Hello all,

We would like a new pair of two-handed hedge shears for home gardeners. Our customers trim hedges they can't quite reach, and they meet the odd thick branch that ordinary shears won't cut. So we want handles whose length can be changed without tools, and a branch cutter built into the same shears. We expect to sell 60,000 a year.

With the handles short, the shears must go into our standard carton, 820 x 230 mm inside. With the handles long we want at least 100 mm more reach, with some settings in between. The mass should stay under 1.45 kg, because people hold these above their shoulders. The hedge blades need at least 200 mm of cutting edge. The branch cutter should take 25 mm green wood.

People lean on these tools. At full length each grip must take 150 N across the handle without staying bent, and at every setting a handle must hold 300 N along its length. Changing the length should take one gloved thumb per handle, at no more than 35 N. When the blades are shut there must be at least 70 mm between the grips, or knuckles get hurt.

The shears will be used in wet hedges, with sap and grit, and put away uncleaned. Owners must be able to take up wear at the blades and take them apart for sharpening with one common spanner at most.

We are a garden-tool maker. Assembly is by hand at benches with small presses, and the tooling budget has no room for left and right versions of the handle parts. The complete tool should cost us no more than 14 euros to make.

Please tell us early if any of these pull against each other.

Regards,
Product management, garden tools

## Design

**What the brief means in loads and lengths**

1. The hard case is 150 N on a fully extended grip. With the hand at mid-grip, that force acts 508 mm from the pivot: 150 x 508 = 76 N·m. The blades, the closing stops and the joint between blade and handle all see this moment or most of it.
2. The carton and the extra reach pull against each other. The tool comes to 736 mm short and about 850 mm long, so fixed long handles would not go into 820 mm.

**Two cutters on one pivot**

3. A notch near the heel of the hedge blades would also cut branches. To reach it, though, the full length of both blades must pass round the branch, which a dense hedge prevents. A bolted-on cutter adds pieces and cost. I put the cutter beside the pivot, in the same two blanks: a hook on the rear blade and a short convex blade on the front one. The 14 euro aim settles this.
4. With short handles the hand is 393 mm from the pivot. A branch 31 mm out gets 393 / 31 = 13 times the hand force; the tip, at 257 mm, gets 1.5 times.
5. The hook's mouth, between its tip and the tang's shoulder, passes 25 mm. With the tip 2.5 mm nearer the blade and 2 mm further back, it would pass only 22 mm. Those 3 mm could also come from the hook's 6 mm tip or from the shoulder that carries the handle's bending. I keep the steel and let the hook reach further out, with a branch blade long enough to pass it. If the full 76 N·m meets a branch at the hook's tip, 46 mm out, the hook's root sees 76,000 / 46 x 31 = 51,000 N·mm, or 51,000 / 137 mm³ = about 370 MPa. Doubled for the root's inner corner and some twist, that stays under 800 MPa.

**Blades that stay in contact**

6. Both blades are C45 strip, 4 mm thick and ground to 3.9 mm on the inner face. Forgings could taper, but they cost more, so price decides for stamping. The hedge edge starts 18 mm ahead of the pivot; to give well over 200 mm of it, I put the tip at 257 mm. Each blade is bowed 0.8 mm toward the other, so the edges press together where they cross.
7. The bevel is 20 degrees. A narrow 40 degree facet runs out through the inner face, so no blanked edge remains at the cut.
8. Each blade steps by 1.9 mm behind the pivot, which brings both tangs, and so both handles, into one plane.
9. The pivot is an M8 bolt with a 10 mm shoulder. Two flats key it to the front blade. Without them, each cut would turn the blade under the nut and work on the setting. Three disc springs in series give about 800 N at 0.6 mm. The thread's pitch is 1.25 mm, so half a turn of the knob goes from slack to set. The knob has an 18 mm hexagon, and the keyed bolt needs no second spanner.

**Handles that fit both the carton and the knuckles**

10. Parallel handles would leave about 20 mm between the grips. At 10 degrees each, the width becomes about 234 mm, too much for the carton. At 7.5 degrees each, the width is 202 mm and the gap 82 mm.
11. Each handle is two oval aluminium tubes, one in the other; the oval stops the grip twisting. The four tubes weigh about 380 g. In steel with the same walls they would weigh about 1,100 g and take the tool to 2 kg.
12. The inner tube is 26 x 16.2 mm with 1.5 mm walls. Where the tang's support ends, 358 mm from the hand, it sees 150 x 358 / 537 mm³ = 100 MPa. I take 6061-T6, which yields at about 240 MPa and so leaves a margin above two. The outer tube carries far less and is 6063-T6.
13. The metal tubes never rub. The lock housing's mouth guides the inner tube and a stop plug guides the outer one, with 0.2 mm of play a side. They still overlap by 160 mm at full length.

**A length lock that thumbs can open**

14. A friction clamp at a coefficient of 0.2 would need 300 / 0.2 = 1,500 N of total pressing force, and wet tubes would need more. I use a 5 mm pin through both tubes: 300 / 19.6 mm² = 15 MPa in shear.
15. Five holes, 28.75 mm apart, give 115 mm of travel. A thumb lever swings 8 degrees and lifts the pin 3.0 mm, straight up. The load stays in pin and tubes, so it can't push the lever open.
16. A second pin runs in a slot of the outer tube and stops the handle 0.4 mm past the end settings, so the tubes can't part in use.

**Steel tang into aluminium tube**

17. Two rivets alone, 24 mm apart, would each press on the thin tube with about 2,500 N and could work loose. Two glass-filled nylon fillers bed the tang over about 65 mm. The 59 N·m at mid-joint gives a peak of 6 x 59,000 / 65² = 84 N/mm, or 21 MPa on the tang's 4 mm edge. Two 6 mm rivets hold the joint together, and a ferrule covers their heads.

**How the pieces are made at 60,000 a year**

- Blades: stamped, offset and bowed in dies, hardened to about 48 HRC, ground, painted, then bevelled. This asks for one thickness, gentle bends and rounded corners.
- Tubes: extruded, sawn, drilled and anodised; the outer one is also slotted. This asks for one even section.
- Housing, lever and fillers: moulded in PA6-GF30. Ferrule: PP. Stop plug: acetal. Long bores need draft, so narrow ribs do the gripping.
- Bumpers: moulded in TPU, soft enough to strip off their undercut.
- Grip: a PP core with a TPE skin as second shot.
- Knob: PA6 moulded over the nut.
- Pivot bolt and latch pin: cold headed. Lever spring: coiled.
- Bought: lock nut, washer, disc springs, rivets, spring pins and grooved pins.

Every handle piece serves left and right; only the blades differ.

**Order of assembly**

1. Push a bumper onto each tang, press on two fillers, then the inner tube, and set two rivets.
2. Slide on the ferrule until it snaps, then the lock housing; push in the stop plug.
3. Slide on the outer tube, drive the stop pin through its slot, and pin the housing.
4. Press on the grip and pin it.
5. Seat the lever spring, lay in the lever with its latch pin, and drive the axle.
6. Join the halves with washer, bolt, disc springs and knob, and set the tension.

**Check against the brief**

- Carton 820 x 230 mm: met, 736 x 202 mm.
- Extra reach 100 mm: met, 115 mm of travel a handle, five settings.
- Mass under 1.45 kg: met, 1.28 kg.
- Edge 200 mm: met, about 239 mm.
- Branch 25 mm: met in size, the mouth passes 25 mm. The hand force to cut green wood that thick is to be tested.
- Grip gap 70 mm: met, 82 mm.
- 150 N across an extended grip: to be tested. The tube has ample margin. I estimate 640 MPa at the tang's root and up to 800 MPa at the hook's, against a yield of about 1,350 MPa.
- 300 N along the handle: met. The highest tube pressure at the latch is 300 / (5 x 1.1) = 55 MPa, and the grip's pin bears on the PP core with about 9 MPa.
- Thumb force 35 N: not yet met over the whole pad. The spring gives 35 N at 20 mm from the axle, so 26 N at the pad's middle, but more if pressed close to the axle: above 35 N anywhere nearer than 20 mm, and the pad starts at 7 mm. The pad must start further back, with a softer spring if needed.
- Wet, sap and grit: not yet met. The ground bevels are bare steel and the pivot has no seal; both need oil, which shears put away uncleaned won't get. This stays open: the blades need a stainless steel and the pivot a seal, or you must agree to oiling by the owner, which I have yet to ask.
- Wear and sharpening: met, by the knob and one 18 mm spanner.
- No left and right handle parts: met.
- 14 euros: not costed. Stamped blades, the cutter in the same blanks and common handle parts serve it, but pieces, tooling and bench time must be priced before release.

Two smaller trade-offs remain: a locked handle has about 0.4 mm of end play, and the hands must open the blades, as there is no return spring.

design.py (build123d, millimetres) builds the pieces and their assembly, and ends with product, the parts list, where each made piece names the folder of its shop programs. Its other words: bodies: what moves as one, the first standing still; joins: how the copies of a body hold; joints: a tree, each at 0 in the pose drawn; after: joints that move first; holds_by: the pair that keeps a setting, or hand, or load; stops: copies that meet at the end of a range; loops: pins that close a linkage; springs: their two ends; order: each copy with the way it comes from, and how far; show: about six seconds of the product at work; stands: false if it is held, hung or bolted down; set: formed after fitting; comes_out: pulls right out; along: threaded on before the wire is fixed; yearly: how many are made in a year; spec: the ratings, loads, sizes and flows of such a product; tolerances: datums, sizes and fits that matter, by piece.

FILE: design.py
"""Telescopic hedge shears with a side branch cutter.

Blades and handle pieces lie flat: X across, Y along the handle toward the grip, Z toward the knob.
"""
from functools import cache
from math import cos, degrees, radians, sin, tan

from build123d import *


# Layout
PIVOT_HEIGHT = 478.8
HANDLE_ROOT = (30.5, -75)  # the middle of a ferrule's front end, from the pivot
HANDLE_ANGLE = 7.5
OPENING = 132.5  # the back of each blade meets the other's tang
STROKE, NOTCHES = 115, 5
DRAFT, CORE_DRAFT = 1, 0.6

# Blades: x toward the cutting edge and y toward the tip, from the pivot
STRIP, GRIND = 4, 0.1  # the strip, and what is ground off its inner face
BLADE_T = STRIP - GRIND
BOW = 0.8  # each tip is bowed so far toward the other: the edges press with 9 N midway and 4 N at the tip, and lie straight when shut, as drawn
EDGE = [(17.5, 18), (13, 146), (2.5, 257)]
SPINE = [(-1.5, 257), (-11.5, 146), (-16.5, 18)]
THROAT = [(-16.5, -32), (-7.5, -44), (15, -58.5)]
WAIST = (17.5, -33.5)
BRANCH_EDGE = [(-16.5, 0), (-33.5, -6), (-43.5, -22)]
HOOK_BACK = [(17.5, 7.5), (37.5, -1.5), (47, -21)]
HOOK_EDGE = [(41, -21), (32, -10), (17.5, -7)]  # with the seat for a 25 mm branch, behind the front blade
BEVELS = ((20, 0.15), (40, -0.4))  # angle, and height at the blank's edge: the narrow second one runs out through the inner face
CORNER_R = 1.8
TANG_W, TANG_L, TANG_ROOT = 18, 72, 3  # its rounded root lies ahead of the ferrule
JOG_AT, JOG_ANGLE, JOG_R = -27, 16, 7.5  # the offset that brings both handles into one plane
TAB_X, TAB_W, BARB_W, BARB_L, BARB_R = 8, 8, 10.6, 2, 1.5  # the bumper's tab has a broad round-cornered head, square behind
RIVET_D, RIVET_L, RIVET_HOLE, RIVETS = 6, 20, 6.2, (11, 35)  # semi-tubular, for a grip of 16.1 to 16.4
RIVET_HEAD, RIVET_ROLL, RIVET_BORE = (11, 1.8), (9, 1.8), (4.2, 1)  # as set
STUD_D, STUD_AT, STUD_PRESS = 5, 56, 0.08  # a stud of each filler sticks in a hole of the tang

# Pivot: M8 x 1.25 with an ISO 7040 nut
BOLT_D, BOLT_PITCH, PIVOT_PLAY = 8, 1.25, 0.2
BOLT_HEAD, BOLT_L, THREAD_L = (18, 3), 24, 13
SHOULDER_D, SHOULDER_L, FLATS_AF, FLATS_AT = 10, 9.3, 8.2, 5.5  # two flats key the bolt to the front blade, so nothing turns under the nut
WASHER = (20, 10.5, 2)  # under the bolt's head, on the rear blade
DISC, DISC_FITTED, DISCS = (16, 8.2, 0.9), 1.05, 3  # each 1.25 high when free: in series they give 0.6 and press with 800 N
NUT_AF, NUT_HEX, NUT_D, NUT_H, NUT_CHAMFER = 13, 6.8, 12.2, 9.2, (1, 0.8)  # as stocked
KNOB_D, KNOB_RIM, KNOB_AF, KNOB_H, KNOB_WALL, KNOB_GAP = 28, 2, 18, 16, 2, 1  # for an 18 mm spanner
KNOB_NOTCHES, KNOB_NOTCH, KNOB_TURN = 24, (2.5, 1), 18

# Bumper
BUMPER_Y, BUMPER_D, BUMPER_L, BUMPER_DOME = -66, 15, 19.5, 6
BUMPER_SEAT, BUMPER_PRESS = 15, 0.15  # its pocket is undersize on the tab

# Tubes (width, depth)
INNER, OUTER, TUBE_WALL = (26, 16.2), (31, 21), 1.5
INNER_FLUTES, OUTER_FLUTES, FLUTE_W, FLUTE_DEPTH = (0,), (-6, 6), 2, 0.4
SLIDE_PLAY, LEAD_IN = 0.2, 3.5
RIB_W, RIB_ANGLE, RIB_PRESS, RIB_LOW = 1.2, 62, 0.05, 0.15  # ribs that centre a tube in a drafted bore; a pin or snap holds it

# Places along a handle, from the ferrule's front end
CAP_T, HOUSING_AT, AXLE_AT, GRIP_AT, CROSS_PIN_AT, SEAT_AT = 2, 85, 118, 230, 380, 386

# Ferrule and tang fillers
FERRULE_L, FERRULE_WALL, BEAD_L, BEAD_H, BAND_W, PANEL_R = 42, 2.2, 4.5, 1.2, 18, 3.5
CHANNEL = (12, INNER[1] + 2 * RIVET_HEAD[1] + 0.4)  # room for the rivet heads
BAND_DEPTH = CHANNEL[1] + 2 * FERRULE_WALL
SNAP_H, SNAP_W, SNAP_RAMP, SNAP_HOLE = 0.5, 6, 6, 9.2  # a ramp at the back snaps over the rear rivet's rolled end
FILLER_POCKETS, POCKET_W, POCKET_DEPTH = ((16.5, 29.5), (40.5, 51.5), (60.5, 69.5)), 10, 2.4
FILLER_RIBS, FILLER_RIB_W = (-9.5, -6.5, 6.5, 9.5), 2  # crush ribs, tight in the tube as the bed is on the tang; the rivets draw the tube's flats down on them

# Stop plug; its pin stands out behind, into a slot of the outer tube that the grip covers
PLUG_L, PLUG_FLANGE, SPIGOT_L, PLUG_WEB, PLUG_BOSS, PLUG_GAP, PLUG_CHAMFER = 12, 3, 18, 2.4, 8, 2, 0.8
PLUG_PIN_AT, PLUG_PIN, STOP_SLOT_W = 10, (4, 18), 4.8

# Lock housing
HOUSING_L, HOUSING_WALL, LIP, RIM_L, RIM_H = 75, 3, 4, 4, 0.8
CHEEK_W, CHEEK_L, CHEEK_H, CHEEK_RAMP, BOSS_D, BOSS_SPAN = 23, 36, 22, 20, 8, 27
PEG_AT, PEG_D, PEG_L, PEG_HEAD, PEG_TIP = 12, 3, 5, (5.2, 1.8), 0.9  # a grooved pin, driven in from behind

# Lock lever, from its axle
AXLE_D, AXLE_L, AXLE_Z, AXLE_PLAY = 3, 24, 14.5, 0.5  # a slotted spring pin; the lever's hole has the pin's largest free diameter, as it springs open between the cheeks
LEVER_SWING, LEVER_WALL, LEVER_PLAY = 8, 2.2, 0.3
NOSE_W, NOSE_L, NOSE_TOP = 15, 26.5, 8
NOSE_STEP = (10, 4)  # ahead of this ramp the nose lies on the housing's floor, level with the axle
PAD_W, PAD_FROM, PAD_TO, PAD_R, PAD_CROWN, PAD_SKIRT, PAD_LIP = 37, 7, 46, 13, 5.5, -4.5, 4.5  # heights as pressed
PAD_RIB = (1.6, 36)  # two ribs under the pad meet the housing
LATCH_ARM, LATCH_D, LATCH_L, LATCH_HEAD, LATCH_CHAMFER = 21.5, 5, 11.2, (8.5, 3), 0.6  # the pin slides straight, in shear between the tubes
LATCH_HOLE, GUIDE_HOLE = 5.2, 5.4  # in both tubes; in the housing
FORK_T, FORK_PLAY = 2.5, 0.3  # a fork in the nose lifts the pin by its head
SPRING_ARM, SPRING_D, SPRING_WIRE, SPRING_COILS, SPRING_FITTED, SPRING_FREE = 20, 8, 1, 3.5, 9.5, 11.5

# Grip: sections (x, y of the inner side; x, y of the outer side; depth), from its front end
SHAFT_ROWS = [(-20.5 + k / 16, -2 + 9.4 * k, 21.5 - k / 30, 5 + 8.9 * k, 31) for k in range(16)]
GRIP_ROWS = SHAFT_ROWS + [(-19.5, 148, 21.5, 145, 31), (-20.5, 157, 21.5, 152, 31), (-24, 165, 19.5, 158, 30.5), (-27, 171, 16, 162, 28), (-23, 174.5, 10, 165, 20)]
HEAD_ROWS = [(-20.5, -2, 24.5, 5.5, 31), (-20.5, 2.5, 26, 10, 31), (-20.5, 7, 26, 14.5, 31), (-20.4, 12, 25.5, 19, 31), (-20.4, 17, 23, 23.5, 31), (-20.3, 21.5, 21.5, 27.5, 31)]  # flares into a finger guard
CORE_ROWS = [(-18.7, 12, 19.5, 12, 27.4), (-17.5, 168.5, 17.5, 159, 26)]  # under the skin
SKIN_LINE = [(-30, 11), (8.5, 45.5), (30, 25), (30, 139.5), (10, 141.5), (-5.5, 140.5), (6, 125.5), (-10, 128.5), (-30, 132)]
HEEL_LINE = [(-30, 158), (10, 151), (10.5, 180), (-30, 180)]
BORDER_W, BORDER_H = 3, 0.6
FANS = [((-23, 39, 5.5), (1, 43.5, 2.5), 4), ((24, 48, 9.5), (-10, 65, 4), 5), ((-23, 85, 7.5), (13, 98, 2.5), 5)]  # x, y, step at the edge and the root; count
GROOVE_W = 1
FLOOR = ((0, 161.5), 15)  # the bore's slanted floor
FEED_AT, FEED = (2.5, 12.8), ((138, (4, 1.4)), (175, (6, 2.2)))  # channels that lead the skin under the band to the heel
GUARD_POCKET = (1.8, 20)  # cores out the finger guard
CROSS_PIN, CROSS_PIN_X = (4, 40), 1  # holds the grip on its tube

# Worked out
INNER_BORE = tuple(size - 2 * TUBE_WALL for size in INNER)
OUTER_BORE = tuple(size - 2 * TUBE_WALL for size in OUTER)
HOUSING = tuple(size + 2 * HOUSING_WALL for size in OUTER)
PLUG_AT, OUTER_AT = CROSS_PIN_AT - CROSS_PIN[0] / 2 - PLUG_GAP - PLUG_L, HOUSING_AT + LIP
INNER_L, OUTER_L = PLUG_AT - CAP_T, SEAT_AT - OUTER_AT
LATCH_AT = AXLE_AT - LATCH_ARM
LATCH_HOLES = [LATCH_AT - CAP_T + k * STROKE / (NOTCHES - 1) for k in range(NOTCHES)]
STOP_SLOT = [PLUG_AT - PLUG_PIN_AT - OUTER_AT - y for y in (STROKE, 0)]  # the middles of its round ends
OVERRUN = (STOP_SLOT_W - PLUG_PIN[0]) / 2  # past the end notches
TUBE_TOP = OUTER[1] / 2 - AXLE_Z
NOSE_FOOT = TUBE_TOP + LEVER_PLAY
LATCH_LIFT = LATCH_ARM * tan(radians(LEVER_SWING)) + FORK_T / cos(radians(LEVER_SWING)) - FORK_T
NUT_Z = BLADE_T + DISCS * DISC_FITTED
NUT_IN_KNOB = NUT_Z - BLADE_T - KNOB_GAP
JOG = STRIP / 2 - GRIND
JOG_ARC = JOG_R + STRIP / 2
JOG_FLAT = (JOG - 2 * JOG_ARC * (1 - cos(radians(JOG_ANGLE)))) / sin(radians(JOG_ANGLE))
HANDLE = Pos(*HANDLE_ROOT) * Rot(0, 0, 180 + HANDLE_ANGLE)  # the handle's frame, from the pivot
ACROSS = Plane((0, 0, 0), x_dir=(1, 0, 0), z_dir=(0, 1, 0))
ABOVE, AFTER = (Align.CENTER, Align.CENTER, Align.MIN), (Align.CENTER, Align.MIN, Align.CENTER)


def grown(size, by):
    return size[0] + 2 * by, size[1] + 2 * by


def oval(size, start, end, draft=0, edge=0):
    """An oval bar along Y that widens by draft toward its end, with edges rounded."""
    length = abs(end - start)
    with BuildPart() as bar:
        with BuildSketch():
            SlotOverall(*grown(size, length * tan(radians(draft))))
        extrude(amount=length, taper=draft)
        if edge:
            fillet(faces().filter_by(Axis.Z).edges(), edge)
    return Pos(0, end) * Rot(90 if end > start else -90, 0, 0) * bar.part


def socket(tube, floor, mouth, short=2):
    """A drafted bore whose six straight ribs grip the tube; they start short of the mouth, with a lead-in."""
    flat, way = (tube[0] - tube[1]) / 2, 1 if mouth > floor else -1
    with BuildPart() as bore:
        add(oval(grown(tube, RIB_LOW), floor, mouth, CORE_DRAFT))
        with BuildSketch(ACROSS.offset(floor)):
            for side in (1, -1):
                with Locations((side * flat, 0)), PolarLocations(tube[1] / 2 + 2, 3, 90 - side * 90 - RIB_ANGLE, 3 * RIB_ANGLE):
                    Rectangle(6, RIB_W)
            SlotOverall(*grown(tube, -RIB_PRESS), mode=Mode.SUBTRACT)
        extrude(amount=mouth - way * short - floor, mode=Mode.SUBTRACT)
        add(oval(grown(tube, RIB_LOW - 0.5), mouth - way * (short + LEAD_IN), mouth - way * (short - 0.5), 10))
    return bore.part


def panel_blends(size, band, start, end):
    """The round corners of the two sunk panels that lie beside a band, between two rims."""
    with BuildPart() as blends:
        with BuildSketch(), Locations((0, (start + end) / 2)):
            Rectangle(band + 2 * PANEL_R + 1, end - start)
            with GridLocations(band + size[0], 0, 2, 1):
                RectangleRounded(size[0], end - start, PANEL_R, mode=Mode.SUBTRACT)
        extrude(amount=size[1], both=True)
        add(oval(size, start, end), mode=Mode.INTERSECT)
    return blends.part


def on_handle(x, y):
    """A point of the handle's frame, from the pivot."""
    return tuple((HANDLE * Pos(x, y)).position)[:2]


def tab_outline():
    side = [(BUMPER_SEAT, TAB_W / 2), (TAB_X + BARB_L, TAB_W / 2), (TAB_X + BARB_L, BARB_W / 2), (TAB_X, BARB_W / 2)]
    return [(x, BUMPER_Y + y) for x, y in side] + [(x, BUMPER_Y - y) for x, y in side[::-1]]


def blade_outline(front):
    """The blank in the handle's frame: the front one has the branch blade, the rear one the hook."""
    tab, heel = tab_outline(), (BUMPER_SEAT, BUMPER_Y - BUMPER_D / 2)
    tang = [on_handle(TANG_W / 2, -TANG_ROOT), on_handle(TANG_W / 2, TANG_L), on_handle(-TANG_W / 2, TANG_L), on_handle(-TANG_W / 2, 0)]
    spur_root = (THROAT[0][0], BRANCH_EDGE[2][1] + 1)
    with BuildSketch() as blank:
        with BuildLine():
            for arc in (EDGE, SPINE, THROAT, *([BRANCH_EDGE] if front else [HOOK_BACK, HOOK_EDGE])):
                ThreePointArc(*arc)
            Line(EDGE[2], SPINE[0])
            Polyline(THROAT[2], *tab, heel, *tang)
            shoulder = TangentArc(tang[3], WAIST, tangent=Vector(tang[3]) - Vector(tang[2]))
            if front:
                Line(SPINE[2], BRANCH_EDGE[0])
                Polyline(BRANCH_EDGE[2], spur_root, THROAT[0])
                Line(WAIST, EDGE[0])
            else:
                Line(SPINE[2], THROAT[0])
                TangentArc(WAIST, HOOK_EDGE[2], tangent=shoulder % 1)
                Line(HOOK_EDGE[0], HOOK_BACK[2])
                Line(HOOK_BACK[0], EDGE[0])
        make_face()
        for corners, radius in (([THROAT[0], WAIST if front else HOOK_EDGE[2]], 4 * CORNER_R), (tang[:3], 2 * CORNER_R), ([EDGE[2], SPINE[0]], CORNER_R), ([THROAT[2], tab[0], *tab[3:5], tab[-1]], BARB_R),
                                ([BRANCH_EDGE[2], spur_root] if front else [*HOOK_BACK[::2], HOOK_EDGE[0]], CORNER_R)):
            fillet([vertices().sort_by_distance(corner)[0] for corner in corners], radius)
    return HANDLE.inverse() * blank.sketch


def cutting_edges(front):
    """The arcs that are bevelled, in the handle's frame; each runs on past the tip."""
    arcs = []
    for points in (EDGE, BRANCH_EDGE)[:1 + front]:
        arc = Edge.make_three_point_arc(*points)
        arcs.append(HANDLE.inverse() * Edge.make_three_point_arc(points[0], points[1], arc @ (1 + 5 / arc.length)))
    return arcs


def pivot_hole(front):
    with BuildSketch() as hole:
        Circle((SHOULDER_D + PIVOT_PLAY) / 2)
        if front:
            Rectangle(FLATS_AF + PIVOT_PLAY, 2 * SHOULDER_D, mode=Mode.INTERSECT)
    return HANDLE.inverse() * hole.sketch


def blade(front):
    with BuildPart() as part:
        with BuildLine(Plane.YZ.offset(-100)) as middle:  # the strip's middle, seen from its side
            flat = Line((-400, JOG), (JOG_AT, JOG))
            down = JernArc(flat @ 1, flat % 1, JOG_ARC, -JOG_ANGLE)
            ramp = PolarLine(down @ 1, JOG_FLAT, -JOG_ANGLE)
            back = JernArc(ramp @ 1, ramp % 1, JOG_ARC, JOG_ANGLE)
            PolarLine(back @ 1, 2 * TANG_L, 0)
        blank = extrude(blade_outline(front), 10, both=True, mode=Mode.PRIVATE)
        for edge in middle.edges():
            thicken((Face.extrude(edge, (200, 0, 0)) & blank).faces(), STRIP / 2, both=True)
        with Locations((0, JOG_AT, 0)):  # the ground inner face
            Box(200, 400, 1, align=(Align.CENTER, Align.MAX, Align.MAX), mode=Mode.SUBTRACT)
        for arc in cutting_edges(front):
            inward = (arc.arc_center - arc @ 0).normalized()
            with BuildSketch(Plane(arc @ 0, x_dir=inward, z_dir=inward.cross(Vector(0, 0, 1)))):
                for angle, height in BEVELS:
                    slope = tan(radians(angle))
                    Polygon((-1, height - slope), ((STRIP - height) / slope, STRIP), (-1, STRIP), align=None)
            revolve(axis=Axis(arc.arc_center, (0, 0, 1)), revolution_arc=degrees(arc.length / arc.radius), mode=Mode.SUBTRACT)
        with BuildSketch():
            with Locations(*[(0, y) for y in RIVETS]):
                Circle(RIVET_HOLE / 2)
            with Locations((0, STUD_AT)):
                Circle(STUD_D / 2)
            add(pivot_hole(front))
        extrude(amount=10, both=True, mode=Mode.SUBTRACT)
    return part.part


def make_front_blade():
    return blade(True)


def make_rear_blade():
    return blade(False)


def make_pivot_bolt():
    with BuildPart() as bolt:
        Cylinder(BOLT_HEAD[0] / 2, BOLT_HEAD[1], rotation=(180, 0, 0), align=ABOVE)
        fillet(faces().sort_by(Axis.Z)[0].edges(), 2)
        Cylinder(BOLT_D / 2, BOLT_L, align=ABOVE)
        chamfer(faces().sort_by(Axis.Z)[-1].edges(), 0.8)
        Cylinder(SHOULDER_D / 2, FLATS_AT, align=ABOVE)
        with BuildSketch():
            Circle(SHOULDER_D / 2)
            Rectangle(FLATS_AF, SHOULDER_D + 1, mode=Mode.INTERSECT)
        extrude(amount=SHOULDER_L)
    return bolt.part


def make_knob():
    """Moulded over the nut, round its corners, on an arbor that carries the thread on past it."""
    with BuildPart() as knob:
        with BuildSketch(Plane.XZ):
            Polygon((0, 0), (KNOB_D / 2, 0), (KNOB_D / 2 - 0.1, KNOB_RIM), (KNOB_AF / 2, NUT_IN_KNOB + KNOB_WALL), (0, NUT_IN_KNOB + KNOB_WALL), align=None)
        revolve(axis=Axis.Z)
        with BuildSketch():
            RegularPolygon(KNOB_AF / 2 + 0.2, 6, major_radius=False)
        extrude(amount=KNOB_H, taper=DRAFT)
        fillet(faces().sort_by(Axis.Z)[-1].edges(), 1)
        with BuildSketch(), PolarLocations(KNOB_D / 2, KNOB_NOTCHES, 180 / KNOB_NOTCHES):
            Rectangle(2 * KNOB_NOTCH[0], KNOB_NOTCH[1])
        extrude(amount=KNOB_H, mode=Mode.SUBTRACT)
        Cylinder(DISC[0] / 2 + 0.5, NUT_IN_KNOB, align=ABOVE, mode=Mode.SUBTRACT)  # room for the disc springs
        Cylinder(BOLT_D / 2, KNOB_H - KNOB_WALL, align=ABOVE, mode=Mode.SUBTRACT)
        add(Pos(0, 0, NUT_IN_KNOB) * make_lock_nut(), mode=Mode.SUBTRACT)
    return knob.part


def make_bumper():
    with BuildPart() as bumper:
        with BuildSketch():
            Rectangle(BUMPER_L, BUMPER_D / 2, align=Align.MIN)
            for x, radius in ((0, 1.5), (BUMPER_L, BUMPER_DOME)):
                fillet(vertices().sort_by_distance((x, BUMPER_D))[0], radius)
        revolve(axis=Axis.X)
        with BuildSketch():  # it straddles the tang and hides the tab
            Polygon(*[(x, y - BUMPER_Y) for x, y in tab_outline()], align=None)
            fillet(vertices().group_by(Axis.X)[0], BARB_R)
            with Locations((BUMPER_SEAT, 0)):
                Rectangle(BUMPER_L, 2 * BUMPER_D, align=(Align.MIN, Align.CENTER))
            fillet([vertices().sort_by_distance((BUMPER_SEAT, side * TAB_W / 2))[0] for side in (1, -1)], BARB_R)
        extrude(amount=STRIP / 2 - BUMPER_PRESS, both=True, mode=Mode.SUBTRACT)
    return bumper.part


def tube_section(size, flutes):
    with BuildSketch() as section:
        SlotOverall(*size)
        SlotOverall(*grown(size, -TUBE_WALL), mode=Mode.SUBTRACT)
        with Locations(*[(x, side * (size[1] + FLUTE_W) / 2 - side * FLUTE_DEPTH) for x in flutes for side in (1, -1)]):
            Circle(FLUTE_W / 2, mode=Mode.SUBTRACT)
    return section.sketch


def make_inner_tube():
    with BuildPart() as tube:
        extrude(ACROSS * tube_section(INNER, INNER_FLUTES), INNER_L)
        with Locations(*[(0, y - CAP_T) for y in RIVETS]):
            Cylinder(RIVET_HOLE / 2, INNER[0], mode=Mode.SUBTRACT)
        with Locations(*[(0, y) for y in LATCH_HOLES]):
            Cylinder(LATCH_HOLE / 2, INNER[0], mode=Mode.SUBTRACT)
        with Locations((0, INNER_L - PLUG_PIN_AT)):
            Cylinder(PLUG_PIN[0] / 2, INNER[0], mode=Mode.SUBTRACT)
    return tube.part


def make_outer_tube():
    with BuildPart() as tube:
        extrude(ACROSS * tube_section(OUTER, OUTER_FLUTES), OUTER_L)
        with Locations((0, LATCH_AT - OUTER_AT)):
            Cylinder(LATCH_HOLE / 2, OUTER[1], align=ABOVE, mode=Mode.SUBTRACT)
        with Locations((0, CROSS_PIN_AT - OUTER_AT)):
            Cylinder(CROSS_PIN[0] / 2, 2 * OUTER[0], rotation=(0, 90, 0), mode=Mode.SUBTRACT)
        with Locations((0, PEG_AT - LIP)):
            Cylinder(PEG_D / 2, OUTER[1], rotation=(180, 0, 0), align=ABOVE, mode=Mode.SUBTRACT)
        with BuildSketch(), Locations((0, sum(STOP_SLOT) / 2)):
            SlotCenterToCenter(STROKE, STOP_SLOT_W, rotation=90)
        extrude(amount=-OUTER[1], mode=Mode.SUBTRACT)
    return tube.part

def make_tang_filler():
    with BuildPart() as filler:
        add(oval(grown(INNER_BORE, RIB_PRESS), 0, TANG_L - 2 * LEAD_IN))
        extrude(faces().sort_by(Axis.Y)[-1], 2 * LEAD_IN, taper=6)  # the lead-in
        with BuildSketch(ACROSS):  # between the ribs it is clear of the bore
            SlotOverall(*INNER)
            SlotOverall(*grown(INNER_BORE, -RIB_LOW), mode=Mode.SUBTRACT)
            with Locations(*[(x, 0) for x in FILLER_RIBS]):
                Rectangle(FILLER_RIB_W, INNER[1], mode=Mode.SUBTRACT)
        extrude(amount=TANG_L, mode=Mode.SUBTRACT)
        with BuildSketch(ACROSS):  # the cap closes the ferrule's front end
            SlotOverall(*INNER)
            RectangleRounded(*CHANNEL, 1)
        extrude(amount=CAP_T)
        split(bisect_by=Plane.XY)
        split(bisect_by=ACROSS.rotated((-DRAFT, 0, 0)))
        Box(TANG_W - 2 * RIB_PRESS, 2 * TANG_L, STRIP, align=AFTER, mode=Mode.SUBTRACT)
        with Locations((0, STUD_AT, STRIP / 2)):
            Cylinder((STUD_D + STUD_PRESS) / 2, STRIP / 2 - 0.2, rotation=(180, 0, 0), align=ABOVE)
        chamfer(faces().filter_by(Axis.Z).sort_by_distance((0, STUD_AT, 0))[0].edges(), 0.4)
        with BuildSketch(Plane.XY.offset(STRIP / 2)):
            for start, end in FILLER_POCKETS:
                with Locations((0, (start + end) / 2)):
                    RectangleRounded(POCKET_W, end - start, 1.5)
        extrude(amount=POCKET_DEPTH, mode=Mode.SUBTRACT)
        with Locations(*[(0, y) for y in RIVETS]):
            Cylinder(RIVET_HOLE / 2, INNER[0], mode=Mode.SUBTRACT)
    return filler.part

def ferrule_bore():
    with BuildPart() as bore:
        add(socket(INNER, FERRULE_L, 0))
        with BuildSketch(ACROSS.offset(RIVETS[1] + RIVET_HEAD[0] / 2)):
            RectangleRounded(*CHANNEL, 1)
        extrude(amount=-RIVETS[1] - RIVET_HEAD[0] / 2, taper=-CORE_DRAFT)
        with BuildSketch(Plane.YZ):
            start, crest = RIVETS[1] - SNAP_HOLE / 2 - 1, SNAP_H - INNER[1] / 2 - RIVET_ROLL[1]
            Polygon((start - SNAP_RAMP, crest - 1), (FERRULE_L, crest - 1), (FERRULE_L, crest), (start, crest), align=None)
        extrude(amount=SNAP_W / 2, both=True, mode=Mode.SUBTRACT)
    return bore.part


def make_ferrule():
    body = grown(INNER, FERRULE_WALL)
    with BuildPart() as ferrule:
        with BuildSketch(ACROSS):
            Polygon(*[(sx * (BAND_W / 2 + x), sz * z) for sx, sz, order in ((1, 1, 1), (-1, 1, -1), (-1, -1, 1), (1, -1, -1))
                      for x, z in ((1, INNER[1] / 4), (-0.5, BAND_DEPTH / 2))[::order]], align=None)
            fillet(vertices(), 1.5)
            SlotOverall(*body)
        extrude(amount=FERRULE_L)
        for start in (0, FERRULE_L - BEAD_L):
            add(oval(grown(body, BEAD_H), start, start + BEAD_L, edge=BEAD_H + 0.3))
        add(panel_blends(grown(body, BEAD_H - 0.3), BAND_W, BEAD_L - 0.5, FERRULE_L - BEAD_L + 0.5))
        add(ferrule_bore(), mode=Mode.SUBTRACT)
        with Locations((0, RIVETS[1])):
            Cylinder(SNAP_HOLE / 2, BAND_DEPTH, rotation=(180, 0, 0), align=ABOVE, mode=Mode.SUBTRACT)
    return ferrule.part


def make_stop_plug():
    with BuildPart() as plug:
        with BuildSketch():  # two flanges on a spine, and the pin's boss
            for y in (PLUG_FLANGE / 2, PLUG_L - PLUG_FLANGE / 2):
                with Locations((0, y)):
                    Rectangle(OUTER[0], PLUG_FLANGE)
            with Locations((0, PLUG_L - 1)):
                Rectangle(PLUG_WEB, PLUG_L + SPIGOT_L - 1, align=(Align.CENTER, Align.MAX))
            with Locations((0, -PLUG_PIN_AT)):
                Circle(PLUG_BOSS / 2)
        extrude(amount=OUTER[1] / 2, both=True, taper=CORE_DRAFT)
        with Locations((0, 1 - SPIGOT_L)):
            Box(INNER[0], SPIGOT_L + PLUG_L - 2, PLUG_WEB, align=AFTER)
        guide, spigot = oval(grown(OUTER_BORE, -SLIDE_PLAY), 0, PLUG_L), oval(grown(INNER_BORE, -0.1), -SPIGOT_L, 0)
        guide, spigot = (bar.chamfer(PLUG_CHAMFER, None, bar.edges().group_by(Axis.Y)[end]) for bar, end in ((guide, -1), (spigot, 0)))  # lead-ins
        add(guide + spigot, mode=Mode.INTERSECT)
        with Locations((0, -PLUG_PIN_AT)):
            Cylinder(PLUG_PIN[0] / 2, INNER[0], mode=Mode.SUBTRACT)
    return plug.part


def housing_bore():
    with BuildPart() as bore:
        add(socket(OUTER, LIP, HOUSING_L))
        with Locations((0, LIP, -OUTER[1] / 2)):  # a seat round the grooved pin
            Box(2 * PEG_D, PEG_AT, HOUSING_WALL, align=(Align.CENTER, Align.MIN, Align.MAX), mode=Mode.SUBTRACT)
    return bore.part


def make_lock_housing():
    axle, slot = AXLE_AT - HOUSING_AT, NOSE_W + 2 * LEVER_PLAY
    with BuildPart() as housing:
        with BuildSketch(Plane.XZ):  # the cheeks
            Trapezoid(CHEEK_W + 0.5, CHEEK_H, 90 - DRAFT, align=(Align.CENTER, Align.MIN))
            fillet(vertices().group_by(Axis.Y)[-1], 1.2)
        extrude(amount=-HOUSING_L)
        split(bisect_by=Plane((0, CHEEK_L, CHEEK_H), z_dir=(0, -cos(radians(CHEEK_RAMP)), -sin(radians(CHEEK_RAMP)))))
        with BuildSketch(Plane.YZ):  # the axle's bosses run down into the body
            with Locations((axle, AXLE_Z)):
                Circle(BOSS_D / 2)
                Trapezoid(BOSS_D + 1, AXLE_Z, 88, align=(Align.CENTER, Align.MAX))
        extrude(amount=BOSS_SPAN / 2, both=True)
        add(oval(HOUSING, 0, HOUSING_L))
        for start in (0, axle + 1, HOUSING_L - RIM_L):
            add(oval(grown(HOUSING, RIM_H), start, start + RIM_L, edge=RIM_H + 0.3))
        add(split(panel_blends(grown(HOUSING, RIM_H - 0.3), CHEEK_W, RIM_L - 0.5, axle + 1.5), Plane.XY, mode=Mode.PRIVATE))
        with BuildSketch(Plane.XY.offset(HOUSING_WALL)):  # the lever's slot: open to the bore at the axle, with a floor under the nose
            with Locations((0, axle - NOSE_L - LEVER_PLAY)):
                RectangleRounded(slot - 0.2, NOSE_L + PAD_FROM + 2, 1, align=(Align.CENTER, Align.MIN))
        room = extrude(amount=CHEEK_H, taper=-CORE_DRAFT, mode=Mode.PRIVATE)
        with BuildSketch(mode=Mode.PRIVATE) as floor:
            Rectangle(CHEEK_W, 2 * (axle - NOSE_STEP[0] - LEVER_PLAY))
        add(room - extrude(floor.sketch, AXLE_Z, taper=3, mode=Mode.PRIVATE), mode=Mode.SUBTRACT)
        with Locations((0, axle - LATCH_ARM)):
            Cylinder(GUIDE_HOLE / 2, CHEEK_H, align=ABOVE, mode=Mode.SUBTRACT)
        add(housing_bore(), mode=Mode.SUBTRACT)
        add(oval(grown(INNER, SLIDE_PLAY), LIP, 0, DRAFT), mode=Mode.SUBTRACT)
        with Locations((0, axle + SPRING_ARM)):
            Cylinder(SPRING_D / 2 + 0.5, CHEEK_H, align=ABOVE, mode=Mode.SUBTRACT)
        with Locations((0, PEG_AT)):
            Cylinder(PEG_D / 2, CHEEK_H, rotation=(180, 0, 0), align=ABOVE, mode=Mode.SUBTRACT)
        with Locations((0, axle, AXLE_Z)):
            Cylinder(AXLE_D / 2, BOSS_SPAN, rotation=(0, 90, 0), mode=Mode.SUBTRACT)
    return housing.part


def pad_vault(inset, start, lean=-3):
    """The room under the pad's curved top, inset from it, as the lever rests."""
    with BuildPart() as vault:
        with BuildSketch(Plane.XZ.rotated((LEVER_SWING, 0, 0))):
            with Locations((0, PAD_CROWN - inset)):
                RectangleRounded(PAD_W + 2 - 2 * inset, 4 * PAD_R, PAD_R - inset, align=(Align.CENTER, Align.MAX))
        extrude(amount=-PAD_TO - 5)
        split(bisect_by=ACROSS.offset(start).rotated((lean, 0, 0)))
    return vault.part


def lever_outside():
    with BuildPart() as outside:
        with BuildSketch(Plane.XY.offset(NOSE_FOOT)):
            with Locations((0, PAD_FROM)):
                Rectangle(PAD_W + 0.5, PAD_TO - PAD_FROM, align=(Align.CENTER, Align.MIN))
            fillet(vertices().group_by(Axis.Y)[0], 8)
            fillet(vertices().group_by(Axis.Y)[-1], 2.5)
        extrude(amount=2 * PAD_R - 6, taper=3)
        rims = pad_vault(-0.5, PAD_FROM - 1) - (pad_vault(-1, PAD_FROM + PAD_LIP, 3) - pad_vault(-2, PAD_TO - PAD_LIP - 1))  # a raised rim at each end
        add(pad_vault(0, PAD_FROM - 1) + rims, mode=Mode.INTERSECT)
        with BuildSketch(Plane.XY.offset(NOSE_FOOT)):
            with Locations((0, -NOSE_L)):
                RectangleRounded(NOSE_W, NOSE_L + SPRING_ARM, 1.5, align=(Align.CENTER, Align.MIN))
        nose = extrude(amount=NOSE_TOP - NOSE_FOOT, taper=DRAFT, mode=Mode.PRIVATE)
        add(nose.fillet(0.8, nose.faces().sort_by(Axis.Z)[-1].edges()))
    return outside.part


def under_nose():
    """All that lies under the lever's nose, from the axle."""
    with BuildPart() as room:
        with BuildSketch(Plane.YZ):
            Polygon((-3 * NOSE_L, 0), (-NOSE_STEP[0], 0), (-NOSE_STEP[1], NOSE_FOOT), (-NOSE_STEP[1], -AXLE_Z), (-3 * NOSE_L, -AXLE_Z), align=None)
        extrude(amount=2 * PAD_W, both=True)
    return room.part


def fork_room(reach=NOSE_L + 1):
    """A T-slot for the latch pin, open at the nose's end; the fork falls away in front, so that it lifts the head at its middle."""
    back = LATCH_HEAD[0] / 2 + FORK_PLAY
    with BuildPart() as room:
        with BuildSketch(Plane.YZ):
            top, fall = FORK_T + LATCH_HEAD[1] + FORK_PLAY, (NOSE_L - LATCH_ARM) * tan(radians(LEVER_SWING))
            Polygon((back - LATCH_ARM, FORK_T), (back - LATCH_ARM, top), (-NOSE_L, top + 0.1), (-reach, top + 0.1),
                    (-reach, FORK_T - fall), (-NOSE_L, FORK_T - fall), (-LATCH_ARM, FORK_T), align=None)
        extrude(amount=back, both=True)
        with BuildSketch():
            with Locations((0, -LATCH_ARM)):
                Circle(LATCH_D / 2 + FORK_PLAY)
                Rectangle(LATCH_D + 2 * FORK_PLAY, reach - LATCH_ARM, align=(Align.CENTER, Align.MAX))
        extrude(amount=FORK_T)
    return room.part


def make_lock_lever():
    pressed = Rot(LEVER_SWING, 0, 0)
    with BuildPart() as hollow:
        add(pad_vault(LEVER_WALL, PAD_FROM - 1))
        with BuildSketch(Plane.XY.offset(NOSE_FOOT)), GridLocations(NOSE_W - LEVER_WALL, 0, 2, 1):
            Rectangle(*PAD_RIB, align=(Align.CENTER, Align.MIN))
        extrude(amount=2 * NOSE_TOP, taper=-CORE_DRAFT, mode=Mode.SUBTRACT)
        with BuildSketch(Plane.YZ):  # the ribs lie flat on the housing when the pad is pressed
            ribs = [tuple((pressed * Pos(0, y, HOUSING[1] / 2 - AXLE_Z)).position)[1:] for y in (PAD_FROM - 1, PAD_RIB[1] + 2)]
            Polygon((0, NOSE_FOOT), (2, NOSE_FOOT + 0.4), *ribs, (PAD_RIB[1] + 2, NOSE_FOOT), align=None)
        extrude(amount=NOSE_W / 2 + 1, both=True)
        with Locations(pressed * Pos(0, 0, PAD_SKIRT)):  # under the skirt
            Box(2 * PAD_W, 2 * PAD_TO, PAD_R, align=(Align.CENTER, Align.MIN, Align.MAX))
        with BuildSketch(Plane.XY.offset(NOSE_FOOT)):  # behind the fork the nose is a channel
            with Locations((0, PAD_FROM + LEVER_WALL)):
                Rectangle(NOSE_W - 2 * LEVER_WALL + 0.6, PAD_FROM + LATCH_ARM - LATCH_HEAD[0] / 2, align=(Align.CENTER, Align.MAX))
        extrude(amount=NOSE_TOP - LEVER_WALL - NOSE_FOOT, taper=CORE_DRAFT)
    with BuildPart() as lever:
        add(lever_outside())
        add([hollow.part, under_nose(), fork_room()], mode=Mode.SUBTRACT)
        with Locations((0, SPRING_ARM, TUBE_TOP + SPRING_FITTED)):  # the spring's seat and spigot
            Cylinder(SPRING_D / 2 + 0.3, 1.6, align=ABOVE)
            Cone(SPRING_D / 2 - SPRING_WIRE - 0.3, SPRING_D / 2 - SPRING_WIRE - 0.8, 2, rotation=(180, 0, 0), align=ABOVE)
        Cylinder((AXLE_D + AXLE_PLAY) / 2, PAD_W, rotation=(0, 90, 0), mode=Mode.SUBTRACT)
    return lever.part


def make_latch_pin():
    with BuildPart() as pin:
        add(dome_pin(LATCH_D, LATCH_L, LATCH_HEAD))
        chamfer(faces().sort_by(Axis.Z)[0].edges(), LATCH_CHAMFER)
    return pin.part


def grip_loft(rows, inset=0):
    with BuildPart() as body:
        for x0, y0, x1, y1, depth in rows:
            span = Vector(x1 - x0, y1 - y0)
            with BuildSketch(Plane(((x0 + x1) / 2, (y0 + y1) / 2), x_dir=span, z_dir=(-span.Y, span.X))):
                SlotOverall(*grown((span.length, depth), -inset))
        loft()
    return body.part


def patch(line, grow=0, corner=0.8, draft=DRAFT):
    """All that lies in front of and behind an outline on the grip; it widens away from the middle."""
    with BuildPart() as prism:
        for z in (0, OUTER[1]):
            with BuildSketch(Plane.XY.offset(z)):
                Polygon(*line, align=None)
                offset(amount=grow + (z - OUTER[1] / 2 - 1) * tan(radians(draft)), kind=Kind.INTERSECTION)
                fillet(vertices(), corner)
        loft()
        mirror(about=Plane.XY)
    return prism.part


def feed_channels():
    with BuildPart() as channels:
        for y, size in FEED:
            with BuildSketch(ACROSS.offset(y)), Locations(FEED_AT):
                RectangleRounded(*size, 0.4)
        loft()
        mirror(about=Plane.XY)
    return channels.part


@cache
def grip_bore():
    with BuildPart() as bore:
        add(socket(OUTER, FLOOR[0][1] + 5, -3, short=9))
        split(bisect_by=Plane(FLOOR[0], z_dir=(-sin(radians(FLOOR[1])), -cos(radians(FLOOR[1])), 0)))
        for y, width in ((0, GUARD_POCKET[0] + 0.6), (GUARD_POCKET[1], GUARD_POCKET[0])):
            with BuildSketch(ACROSS.offset(y)):
                SlotArc(Edge.make_three_point_arc((17.2, -8.4), (20.5, 0), (17.2, 8.4)), width)
        loft()
        with Locations((0, SEAT_AT - GRIP_AT)):  # the rib on which the outer tube seats
            Box(2 * OUTER[0], 30, 2, align=AFTER, mode=Mode.SUBTRACT)
    return bore.part


@cache
def grip_outside():
    with BuildPart() as grip:
        add(grip_loft(HEAD_ROWS + GRIP_ROWS[3:4], BORDER_H))
        fillet(faces().filter_by(GeomType.PLANE).sort_by(Axis.Y)[0].edges(), 1.8)
        add(grip_loft(GRIP_ROWS[3:], BORDER_H))
        add(grip_loft(GRIP_ROWS) & patch(SKIN_LINE, BORDER_W, draft=-DRAFT))
    return grip.part


@cache
def make_grip_core():
    with BuildPart() as core:
        add(grip_outside())
        add([patch(SKIN_LINE), patch(HEEL_LINE, corner=4)], mode=Mode.SUBTRACT)
        add(grip_loft(CORE_ROWS))
        add([grip_bore(), feed_channels()], mode=Mode.SUBTRACT)
        with Locations((0, CROSS_PIN_AT - GRIP_AT)):
            Cylinder(CROSS_PIN[0] / 2, 2 * CROSS_PIN[1], rotation=(0, 90, 0), mode=Mode.SUBTRACT)
    return core.part


def grip_grooves():
    with BuildPart() as grooves:
        with BuildSketch():
            for (x0, y0, step0), (x1, y1, step1), count in FANS:
                for k in range(count):
                    SlotArc(Edge.make_line((x0, y0 + k * step0), (x1, y1 + k * step1)), GROOVE_W)
        extrude(amount=OUTER[0], both=True)
        add(grip_loft(GRIP_ROWS, BORDER_H), mode=Mode.SUBTRACT)
    return grooves.part


@cache
def make_grip_skin():
    with BuildPart() as skin:
        add(grip_outside() & (patch(SKIN_LINE) + patch(HEEL_LINE, corner=4) + feed_channels()))
        add([grip_loft(CORE_ROWS) - feed_channels(), grip_grooves()], mode=Mode.SUBTRACT)
    return skin.part


def ring(outer, bore, height):
    with BuildPart() as part:
        Cylinder(outer / 2, height, align=ABOVE)
        Hole(bore / 2)
    return part.part


def make_lever_spring():
    return ring(SPRING_D, SPRING_D - 2 * SPRING_WIRE, SPRING_FITTED)


def make_disc_spring():
    with BuildPart() as disc:
        with BuildSketch(Plane.XZ):
            Polygon((DISC[0] / 2, 0), (DISC[0] / 2, DISC[2]), (DISC[1] / 2, DISC_FITTED), (DISC[1] / 2, DISC_FITTED - DISC[2]), align=None)
        revolve(axis=Axis.Z)
    return disc.part


def make_lock_nut():
    with BuildPart() as nut:
        with BuildSketch():
            RegularPolygon(NUT_AF / 2, 6, major_radius=False)
        extrude(amount=NUT_HEX)
        with BuildSketch(Plane.XZ):
            for z, way in ((0, 1), (NUT_HEX, -1)):
                Polygon((NUT_AF / 2, z), (NUT_AF / 2 + 2 * NUT_CHAMFER[0], z), (NUT_AF / 2 + 2 * NUT_CHAMFER[0], z + 2 * way * NUT_CHAMFER[1]), align=None)
        revolve(axis=Axis.Z, mode=Mode.SUBTRACT)
        Cylinder(NUT_D / 2, NUT_H, align=ABOVE)
        chamfer(faces().sort_by(Axis.Z)[-1].edges(), 0.9)
        Hole(BOLT_D / 2)
    return nut.part


def spring_pin(d, length):
    """ISO 8752, as it sits in its hole."""
    with BuildPart() as pin:
        Cylinder(d / 2, length)
        chamfer(edges().filter_by(GeomType.CIRCLE), d / 10)
        Hole(0.3 * d)
        Box(0.12 * d, d, length, align=AFTER, mode=Mode.SUBTRACT)
    return pin.part


def dome_pin(d, length, head, tip=0.0):
    with BuildPart() as pin:
        with BuildSketch(Plane.XZ):
            with BuildLine():
                TangentArc((0, head[1]), (head[0] / 2, 0), tangent=(1, 0))
                Polyline((head[0] / 2, 0), (d / 2, 0), *[(d / 2, tip - length)] * (tip > 0), (d / 2 - tip / 4, -length), (0, -length), (0, head[1]))
            make_face()
        revolve(axis=Axis.Z)
    return pin.part


def make_rivet():
    """As set: its hollow end is rolled over."""
    with BuildPart() as rivet:
        add(dome_pin(RIVET_D, INNER[1], RIVET_HEAD))
        with Locations(Plane.XY.offset(-INNER[1]).reverse()):
            Cylinder(RIVET_ROLL[0] / 2, RIVET_ROLL[1], align=ABOVE)
            with Locations((0, 0, -RIVET_BORE[1])):
                Cylinder(RIVET_BORE[0] / 2, RIVET_L, align=ABOVE, mode=Mode.SUBTRACT)
        fillet(faces().sort_by(Axis.Z)[0].edges(), 1.1)
    return rivet.part


def make_housing_pin():
    return dome_pin(PEG_D, PEG_L, PEG_HEAD, PEG_TIP)


PIVOT = Pos(0, 0, PIVOT_HEIGHT) * Rot(90, 0, 0)
FLIP = Rot(0, 180, 0)
LEFT, RIGHT = PIVOT * FLIP * HANDLE * FLIP, PIVOT * HANDLE
HANDLES = (LEFT, RIGHT)
GRIPS = (LEFT * Pos(0, GRIP_AT), RIGHT * Pos(0, GRIP_AT) * FLIP)
AXLE = Pos(0, AXLE_AT, AXLE_Z)
SPRING_SEAT, LATCH = AXLE * Pos(0, SPRING_ARM, TUBE_TOP), AXLE * Pos(0, -LATCH_ARM, FORK_T)

if __name__ == "__main__":
    bumper, filler, rivet, ferrule, inner_tube, plug = make_bumper(), make_tang_filler(), make_rivet(), make_ferrule(), make_inner_tube(), make_stop_plug()
    outer_tube, housing, peg, lever, spring = make_outer_tube(), make_lock_housing(), make_housing_pin(), make_lock_lever(), make_lever_spring()
    assembly = Compound(children=[
        LEFT * FLIP * make_rear_blade(),  # Rear blade-1
        RIGHT * make_front_blade(),  # Front blade-1
        PIVOT * Pos(0, 0, -BLADE_T - WASHER[2]) * make_pivot_bolt(),  # Pivot bolt-1
        PIVOT * Pos(0, 0, -BLADE_T - WASHER[2]) * ring(*WASHER),  # Pivot washer-1
        *[PIVOT * Pos(0, 0, BLADE_T + (k + k % 2) * DISC_FITTED) * Rot(180 * k, 0, 0) * make_disc_spring() for k in range(DISCS)],  # Disc spring
        PIVOT * Pos(0, 0, NUT_Z) * Rot(0, 0, KNOB_TURN) * make_lock_nut(),  # Lock nut-1
        PIVOT * Pos(0, 0, BLADE_T + KNOB_GAP) * Rot(0, 0, KNOB_TURN) * make_knob(),  # Tension knob-1
        *[PIVOT * turn * Pos(0, BUMPER_Y) * bumper for turn in (FLIP, Rot())],  # Bumper
        *[handle * turn * filler for handle in HANDLES for turn in (Rot(), FLIP)],  # Tang filler
        *[handle * Pos(0, CAP_T) * inner_tube for handle in HANDLES],  # Inner tube
        *[handle * Pos(0, y, INNER[1] / 2) * rivet for handle in HANDLES for y in RIVETS],  # Tang rivet
        *[handle * ferrule for handle in HANDLES],  # Ferrule
        *[handle * Pos(0, PLUG_AT) * plug for handle in HANDLES],  # Stop plug
        *[handle * Pos(0, PLUG_AT - PLUG_PIN_AT, (PLUG_PIN[1] - OUTER[1]) / 2) * spring_pin(*PLUG_PIN) for handle in HANDLES],  # Plug pin
        *[handle * Pos(0, OUTER_AT) * outer_tube for handle in HANDLES],  # Outer tube
        *[handle * Pos(0, HOUSING_AT) * housing for handle in HANDLES],  # Lock housing
        *[handle * Pos(0, HOUSING_AT + PEG_AT, -HOUSING[1] / 2) * FLIP * peg for handle in HANDLES],  # Housing pin
        *[handle * AXLE * lever for handle in HANDLES],  # Lock lever
        *[handle * AXLE * Rot(0, 90, 0) * spring_pin(AXLE_D, AXLE_L) for handle in HANDLES],  # Lever axle
        *[handle * LATCH * make_latch_pin() for handle in HANDLES],  # Latch pin
        *[handle * SPRING_SEAT * spring for handle in HANDLES],  # Lever spring
        *[place * make_grip_core() for place in GRIPS],  # Grip core
        *[place * make_grip_skin() for place in GRIPS],  # Grip skin
        *[place * Pos(CROSS_PIN_X, CROSS_PIN_AT - GRIP_AT) * Rot(0, 90, 0) * spring_pin(*CROSS_PIN) for place in GRIPS],  # Grip pin
    ])


def spot(place):
    return [round(v, 3) for v in place.position]


def way(place, x, y, z):
    return [round(v, 5) for v in (place * Pos(x, y, z)).position - place.position]

def half_steps(n, blade_name, handle):
    """One half of the shears, from the bare blade to the lock."""
    down, outside, front, back, inward = way(handle, 0, 1, 0), way(handle, 3 - 2 * n, 0, 0), [0, -1, 0], [0, 1, 0], [3 - 2 * n, 0, 0]
    return [
        {"put": [blade_name]},
        {"put": [f"Bumper-{n}"], "from": inward, "travel": 25},
        {"put": [f"Tang filler-{2 * n - 1}"], "from": front, "travel": 20},
        {"put": [f"Tang filler-{2 * n}"], "from": back, "travel": 20},
        {"put": [f"Inner tube-{n}"], "from": down, "travel": 80},
        {"put": [f"Tang rivet-{2 * n - 1}", f"Tang rivet-{2 * n}"], "from": front, "travel": 30},
        {"put": [f"Ferrule-{n}"], "from": down, "travel": 375},
        {"put": [f"Lock housing-{n}"], "from": down, "travel": 290},
        {"put": [f"Stop plug-{n}"], "from": down, "travel": 30},
        {"put": [f"Outer tube-{n}"], "from": down, "travel": 310},
        {"put": [f"Plug pin-{n}"], "from": back, "travel": 25},
        {"put": [f"Housing pin-{n}"], "from": back, "travel": 15},
        {"group": f"grip {n}", "steps": [{"put": [f"Grip core-{n}"]}, {"put": [f"Grip skin-{n}"], "from": front, "travel": 40}]},  # the skin is moulded on
        {"put": [f"@grip {n}"], "from": down, "travel": 170},
        {"put": [f"Grip pin-{n}"], "from": outside, "travel": 50},
        {"put": [f"Lever spring-{n}"], "from": front, "travel": 20},
        {"group": f"lever {n}", "steps": [{"put": [f"Lock lever-{n}"]}, {"put": [f"Latch pin-{n}"], "from": way(handle, 0, -1, 0), "travel": 15}]},
        {"put": [f"@lever {n}"], "from": front, "travel": 30},
        {"put": [f"Lever axle-{n}"], "from": outside, "travel": 35},
    ]


DISC_STACK = [f"Disc spring-{k + 1}" for k in range(DISCS)]
SIDES = ((1, "left", "rear half", "Rear blade-1", LEFT), (2, "right", "front half", "Front blade-1", RIGHT))
product = {
    "name": "Telescopic hedge shears",
    "yearly": 60000,
    "stands": False,
    "pieces": {
        "Rear blade": {"folder": "rear_blade", "material": "steel C45", "finish": "black paint"},
        "Front blade": {"folder": "front_blade", "material": "steel C45", "finish": "black paint"},
        "Pivot bolt": {"folder": "pivot_bolt", "material": "bolt steel 23MnB4", "finish": "zinc steel",
                       "threads": [{"male": True, "d": BOLT_D, "pitch": BOLT_PITCH, "from": [0, 0, BOLT_L - THREAD_L], "to": [0, 0, BOLT_L]}]},
        "Pivot washer": {"bought": "ISO7089 M10"},
        "Disc spring": {"bought": "disc spring DIN 2093 A, 16 x 8.2 x 0.9, 1010 N", "material": "spring steel 51CrV4", "finish": "phosphated, dark grey", "grams": 1.05},
        "Lock nut": {"bought": "ISO7040 M8"},
        "Tension knob": {"folder": "knob", "material": "PA6", "finish": "#f5cf45 plastic"},
        "Bumper": {"folder": "bumper", "material": "TPU", "finish": "black rubber"},  # 50 Shore D
        "Tang filler": {"folder": "tang_filler", "material": "PA6-GF30", "finish": "#38383b plastic"},
        "Inner tube": {"folder": "inner_tube", "material": "aluminium 6061-T6", "finish": "#47474c anodised"},
        "Tang rivet": {"bought": f"semi-tubular rivet {RIVET_D} x {RIVET_L}, oval head, steel, grips 16.4", "material": "zinc steel", "finish": "zinc steel", "grams": 4.7, "set": True},
        "Ferrule": {"folder": "ferrule", "material": "PP", "finish": "#38383b plastic"},
        "Stop plug": {"folder": "stop_plug", "material": "acetal (POM)", "finish": "black plastic"},
        "Outer tube": {"folder": "outer_tube", "material": "aluminium 6063-T6", "finish": "black anodised"},
        "Lock housing": {"folder": "lock_housing", "material": "PA6-GF30", "finish": "#2a2a2d plastic"},
        "Housing pin": {"bought": f"grooved pin {PEG_D} x {PEG_L}, round head, steel, ISO 8746", "material": "mild steel", "finish": "zinc steel", "grams": 0.45},
        "Lock lever": {"folder": "lock_lever", "material": "PA6-GF30", "finish": "#fdc40c plastic"},
        **{name: {"bought": f"slotted spring pin ISO 8752 {d} x {length}, heavy duty", "material": "stainless spring steel 301", "finish": "stainless steel", "grams": grams}
           for name, (d, length), grams in (("Lever axle", (AXLE_D, AXLE_L), 0.8), ("Plug pin", PLUG_PIN, 1.1), ("Grip pin", CROSS_PIN, 2.4))},
        "Latch pin": {"folder": "latch_pin", "material": "stainless steel 304", "finish": "stainless steel"},
        "Lever spring": {"folder": "lever_spring", "material": "stainless spring steel 301", "finish": "stainless steel"},
        "Grip core": {"folder": "grip_core", "material": "PP", "finish": "#b4e10a plastic"},
        "Grip skin": {"folder": "grip_skin", "material": "TPE", "finish": "#333336 plastic"},
    },
    "bodies": {
        **{half: [blade_name, f"Bumper-{n}", f"Inner tube-{n}", f"Ferrule-{n}", f"Stop plug-{n}", f"Plug pin-{n}",
                  *(f"{name}-{k}" for name in ("Tang filler", "Tang rivet") for k in (2 * n - 1, 2 * n)),
                  *(["Pivot washer-1"] if n == 1 else ["Pivot bolt-1", *DISC_STACK])] for n, _, half, blade_name, _ in SIDES},
        "knob": ["Tension knob-1", "Lock nut-1"],
        **{f"{side} handle": [f"{name}-{n}" for name in ("Outer tube", "Lock housing", "Housing pin", "Lever axle", "Lever spring", "Grip core", "Grip skin", "Grip pin")] for n, side, *_ in SIDES},
        **{f"{side} lever": [f"Lock lever-{n}"] for n, side, *_ in SIDES},
        **{f"{side} pin": [f"Latch pin-{n}"] for n, side, *_ in SIDES},
    },
    "joins": [["Tension knob-1", "Lock nut-1", "overmould"], *(join for n, _, _, blade_name, _ in SIDES for join in (
        [f"Bumper-{n}", blade_name, "snap"], [f"Ferrule-{n}", f"Inner tube-{n}", "press"], [f"Ferrule-{n}", f"Tang rivet-{2 * n}", "snap"],
        *(pair for k in (2 * n - 1, 2 * n) for pair in (
            [f"Tang filler-{k}", blade_name, "press"], [f"Tang filler-{k}", f"Inner tube-{n}", "press"], [f"Tang rivet-{k}", f"Inner tube-{n}", "stake"])),
        [f"Plug pin-{n}", f"Inner tube-{n}", "press"], [f"Plug pin-{n}", f"Stop plug-{n}", "press"], [f"Grip pin-{n}", f"Outer tube-{n}", "press"],
        [f"Lock housing-{n}", f"Outer tube-{n}", "press"], [f"Housing pin-{n}", f"Outer tube-{n}", "press"],
        [f"Grip pin-{n}", f"Grip core-{n}", "press"], [f"Housing pin-{n}", f"Lock housing-{n}", "press"], [f"Lever axle-{n}", f"Lock housing-{n}", "press"],
        [f"Grip core-{n}", f"Outer tube-{n}", "press"], [f"Grip skin-{n}", f"Grip core-{n}", "overmould"]))],
    "joints": [
        {"name": "open", "type": "hinge", "on": "rear half", "moves": "front half", "at": spot(PIVOT), "axis": [0, -1, 0], "range": [0, OPENING], "holds_by": "hand"},
        # The knob is drawn as set; turned back, it slackens the blades and comes off for sharpening
        {"name": "tension", "type": "screw", "on": "front half", "moves": "knob", "at": spot(PIVOT), "axis": [0, -1, 0], "pitch": BOLT_PITCH, "range": [0, 9 * 360],
         "comes_out": True, "holds_by": ["Lock nut-1", DISC_STACK[-1]]},
        # A handle slides freely while its lever is held, and locks only at its five holes
        *({"name": f"{side} reach", "type": "slide", "on": half, "moves": f"{side} handle", "at": spot(handle * Pos(0, HOUSING_AT)), "axis": way(handle, 0, 1, 0),
           "range": [-OVERRUN, STROKE + OVERRUN], "after": {f"{side} lock": LEVER_SWING}, "holds_by": [f"Latch pin-{n}", f"Inner tube-{n}"]} for n, side, half, _, handle in SIDES),
        *({"name": f"{side} lock", "type": "hinge", "on": f"{side} handle", "moves": f"{side} lever", "at": spot(handle * AXLE), "axis": way(handle, -1, 0, 0),
           "range": [0, LEVER_SWING]} for _, side, _, _, handle in SIDES),
        *({"name": f"{side} latch", "type": "slide", "on": f"{side} handle", "moves": f"{side} pin", "at": spot(handle * LATCH), "axis": way(handle, 0, 0, 1),
           "range": [0, LATCH_LIFT]} for _, side, _, _, handle in SIDES),
    ],
    "loops": [{"between": [f"{side} lever", f"{side} pin"], "type": "slot", "at": spot(handle * LATCH), "axis": way(handle, 1, 0, 0), "along": way(handle, 0, 1, 0)}
              for _, side, _, _, handle in SIDES],
    "stops": [{"joint": "open", "at": 0, "between": ["Bumper-1", "Bumper-2"]}, {"joint": "open", "at": OPENING, "between": ["Front blade-1", "Rear blade-1"]},
              *(stop for n, side, *_ in SIDES for stop in (
                  *({"joint": f"{side} reach", "at": at, "between": [f"Plug pin-{n}", f"Outer tube-{n}"]} for at in (-OVERRUN, STROKE + OVERRUN)),
                  *({"joint": f"{side} lock", "at": at, "between": [f"Lock lever-{n}", f"Lock housing-{n}"]} for at in (0, LEVER_SWING))))],
    "springs": [{"copy": f"Lever spring-{n}", "from": [f"{side} handle", spot(handle * SPRING_SEAT)],
                 "to": [f"{side} lever", spot(handle * SPRING_SEAT * Pos(0, 0, SPRING_FITTED))]} for n, side, _, _, handle in SIDES],
    "order": [
        *half_steps(1, "Rear blade-1", LEFT),
        {"put": ["Pivot washer-1"], "from": [0, 1, 0], "travel": 30},
        {"put": ["Pivot bolt-1"], "from": [0, 1, 0], "travel": 30},
        {"group": "front half", "steps": half_steps(2, "Front blade-1", RIGHT)},
        {"group": "knob", "steps": [{"put": ["Lock nut-1"]}, {"put": ["Tension knob-1"], "from": [0, -1, 0], "travel": 20}]},  # moulded on
        *({"put": [name], "from": [0, -1, 0], "travel": 50} for name in ("@front half", *DISC_STACK, "@knob")),  # the knob is screwed on
    ],
    "show": [
        {"move": {"open": 70}, "seconds": 0.9}, {"move": {"open": 0}, "seconds": 0.6},
        {"move": {"left lock": LEVER_SWING, "right lock": LEVER_SWING}, "seconds": 0.4},
        {"move": {"left reach": STROKE, "right reach": STROKE}, "seconds": 1.2},
        {"move": {"left lock": 0, "right lock": 0}, "seconds": 0.4},
        {"move": {"open": 50}, "seconds": 0.8}, {"move": {"open": 0}, "seconds": 0.5},
        {"move": {"open": 50}, "seconds": 0.8}, {"move": {"open": 0}, "seconds": 0.5},
    ],
    "tolerances": {"Inner tube": {"features": [{"at": [INNER_BORE[0] / 2, TANG_L / 2, 0], "size": [-0.1, 0.1]}]}},  # the bore that grips the fillers
    "spec": {"size": [735, 195, None], "grams": 1280, "use": "outdoor",
             "loads": [{"joint": "open", "newtons": 150}, {"on": "Grip core-1", "newtons": 300, "way": way(LEFT, 0, 1, 0)}]},
}
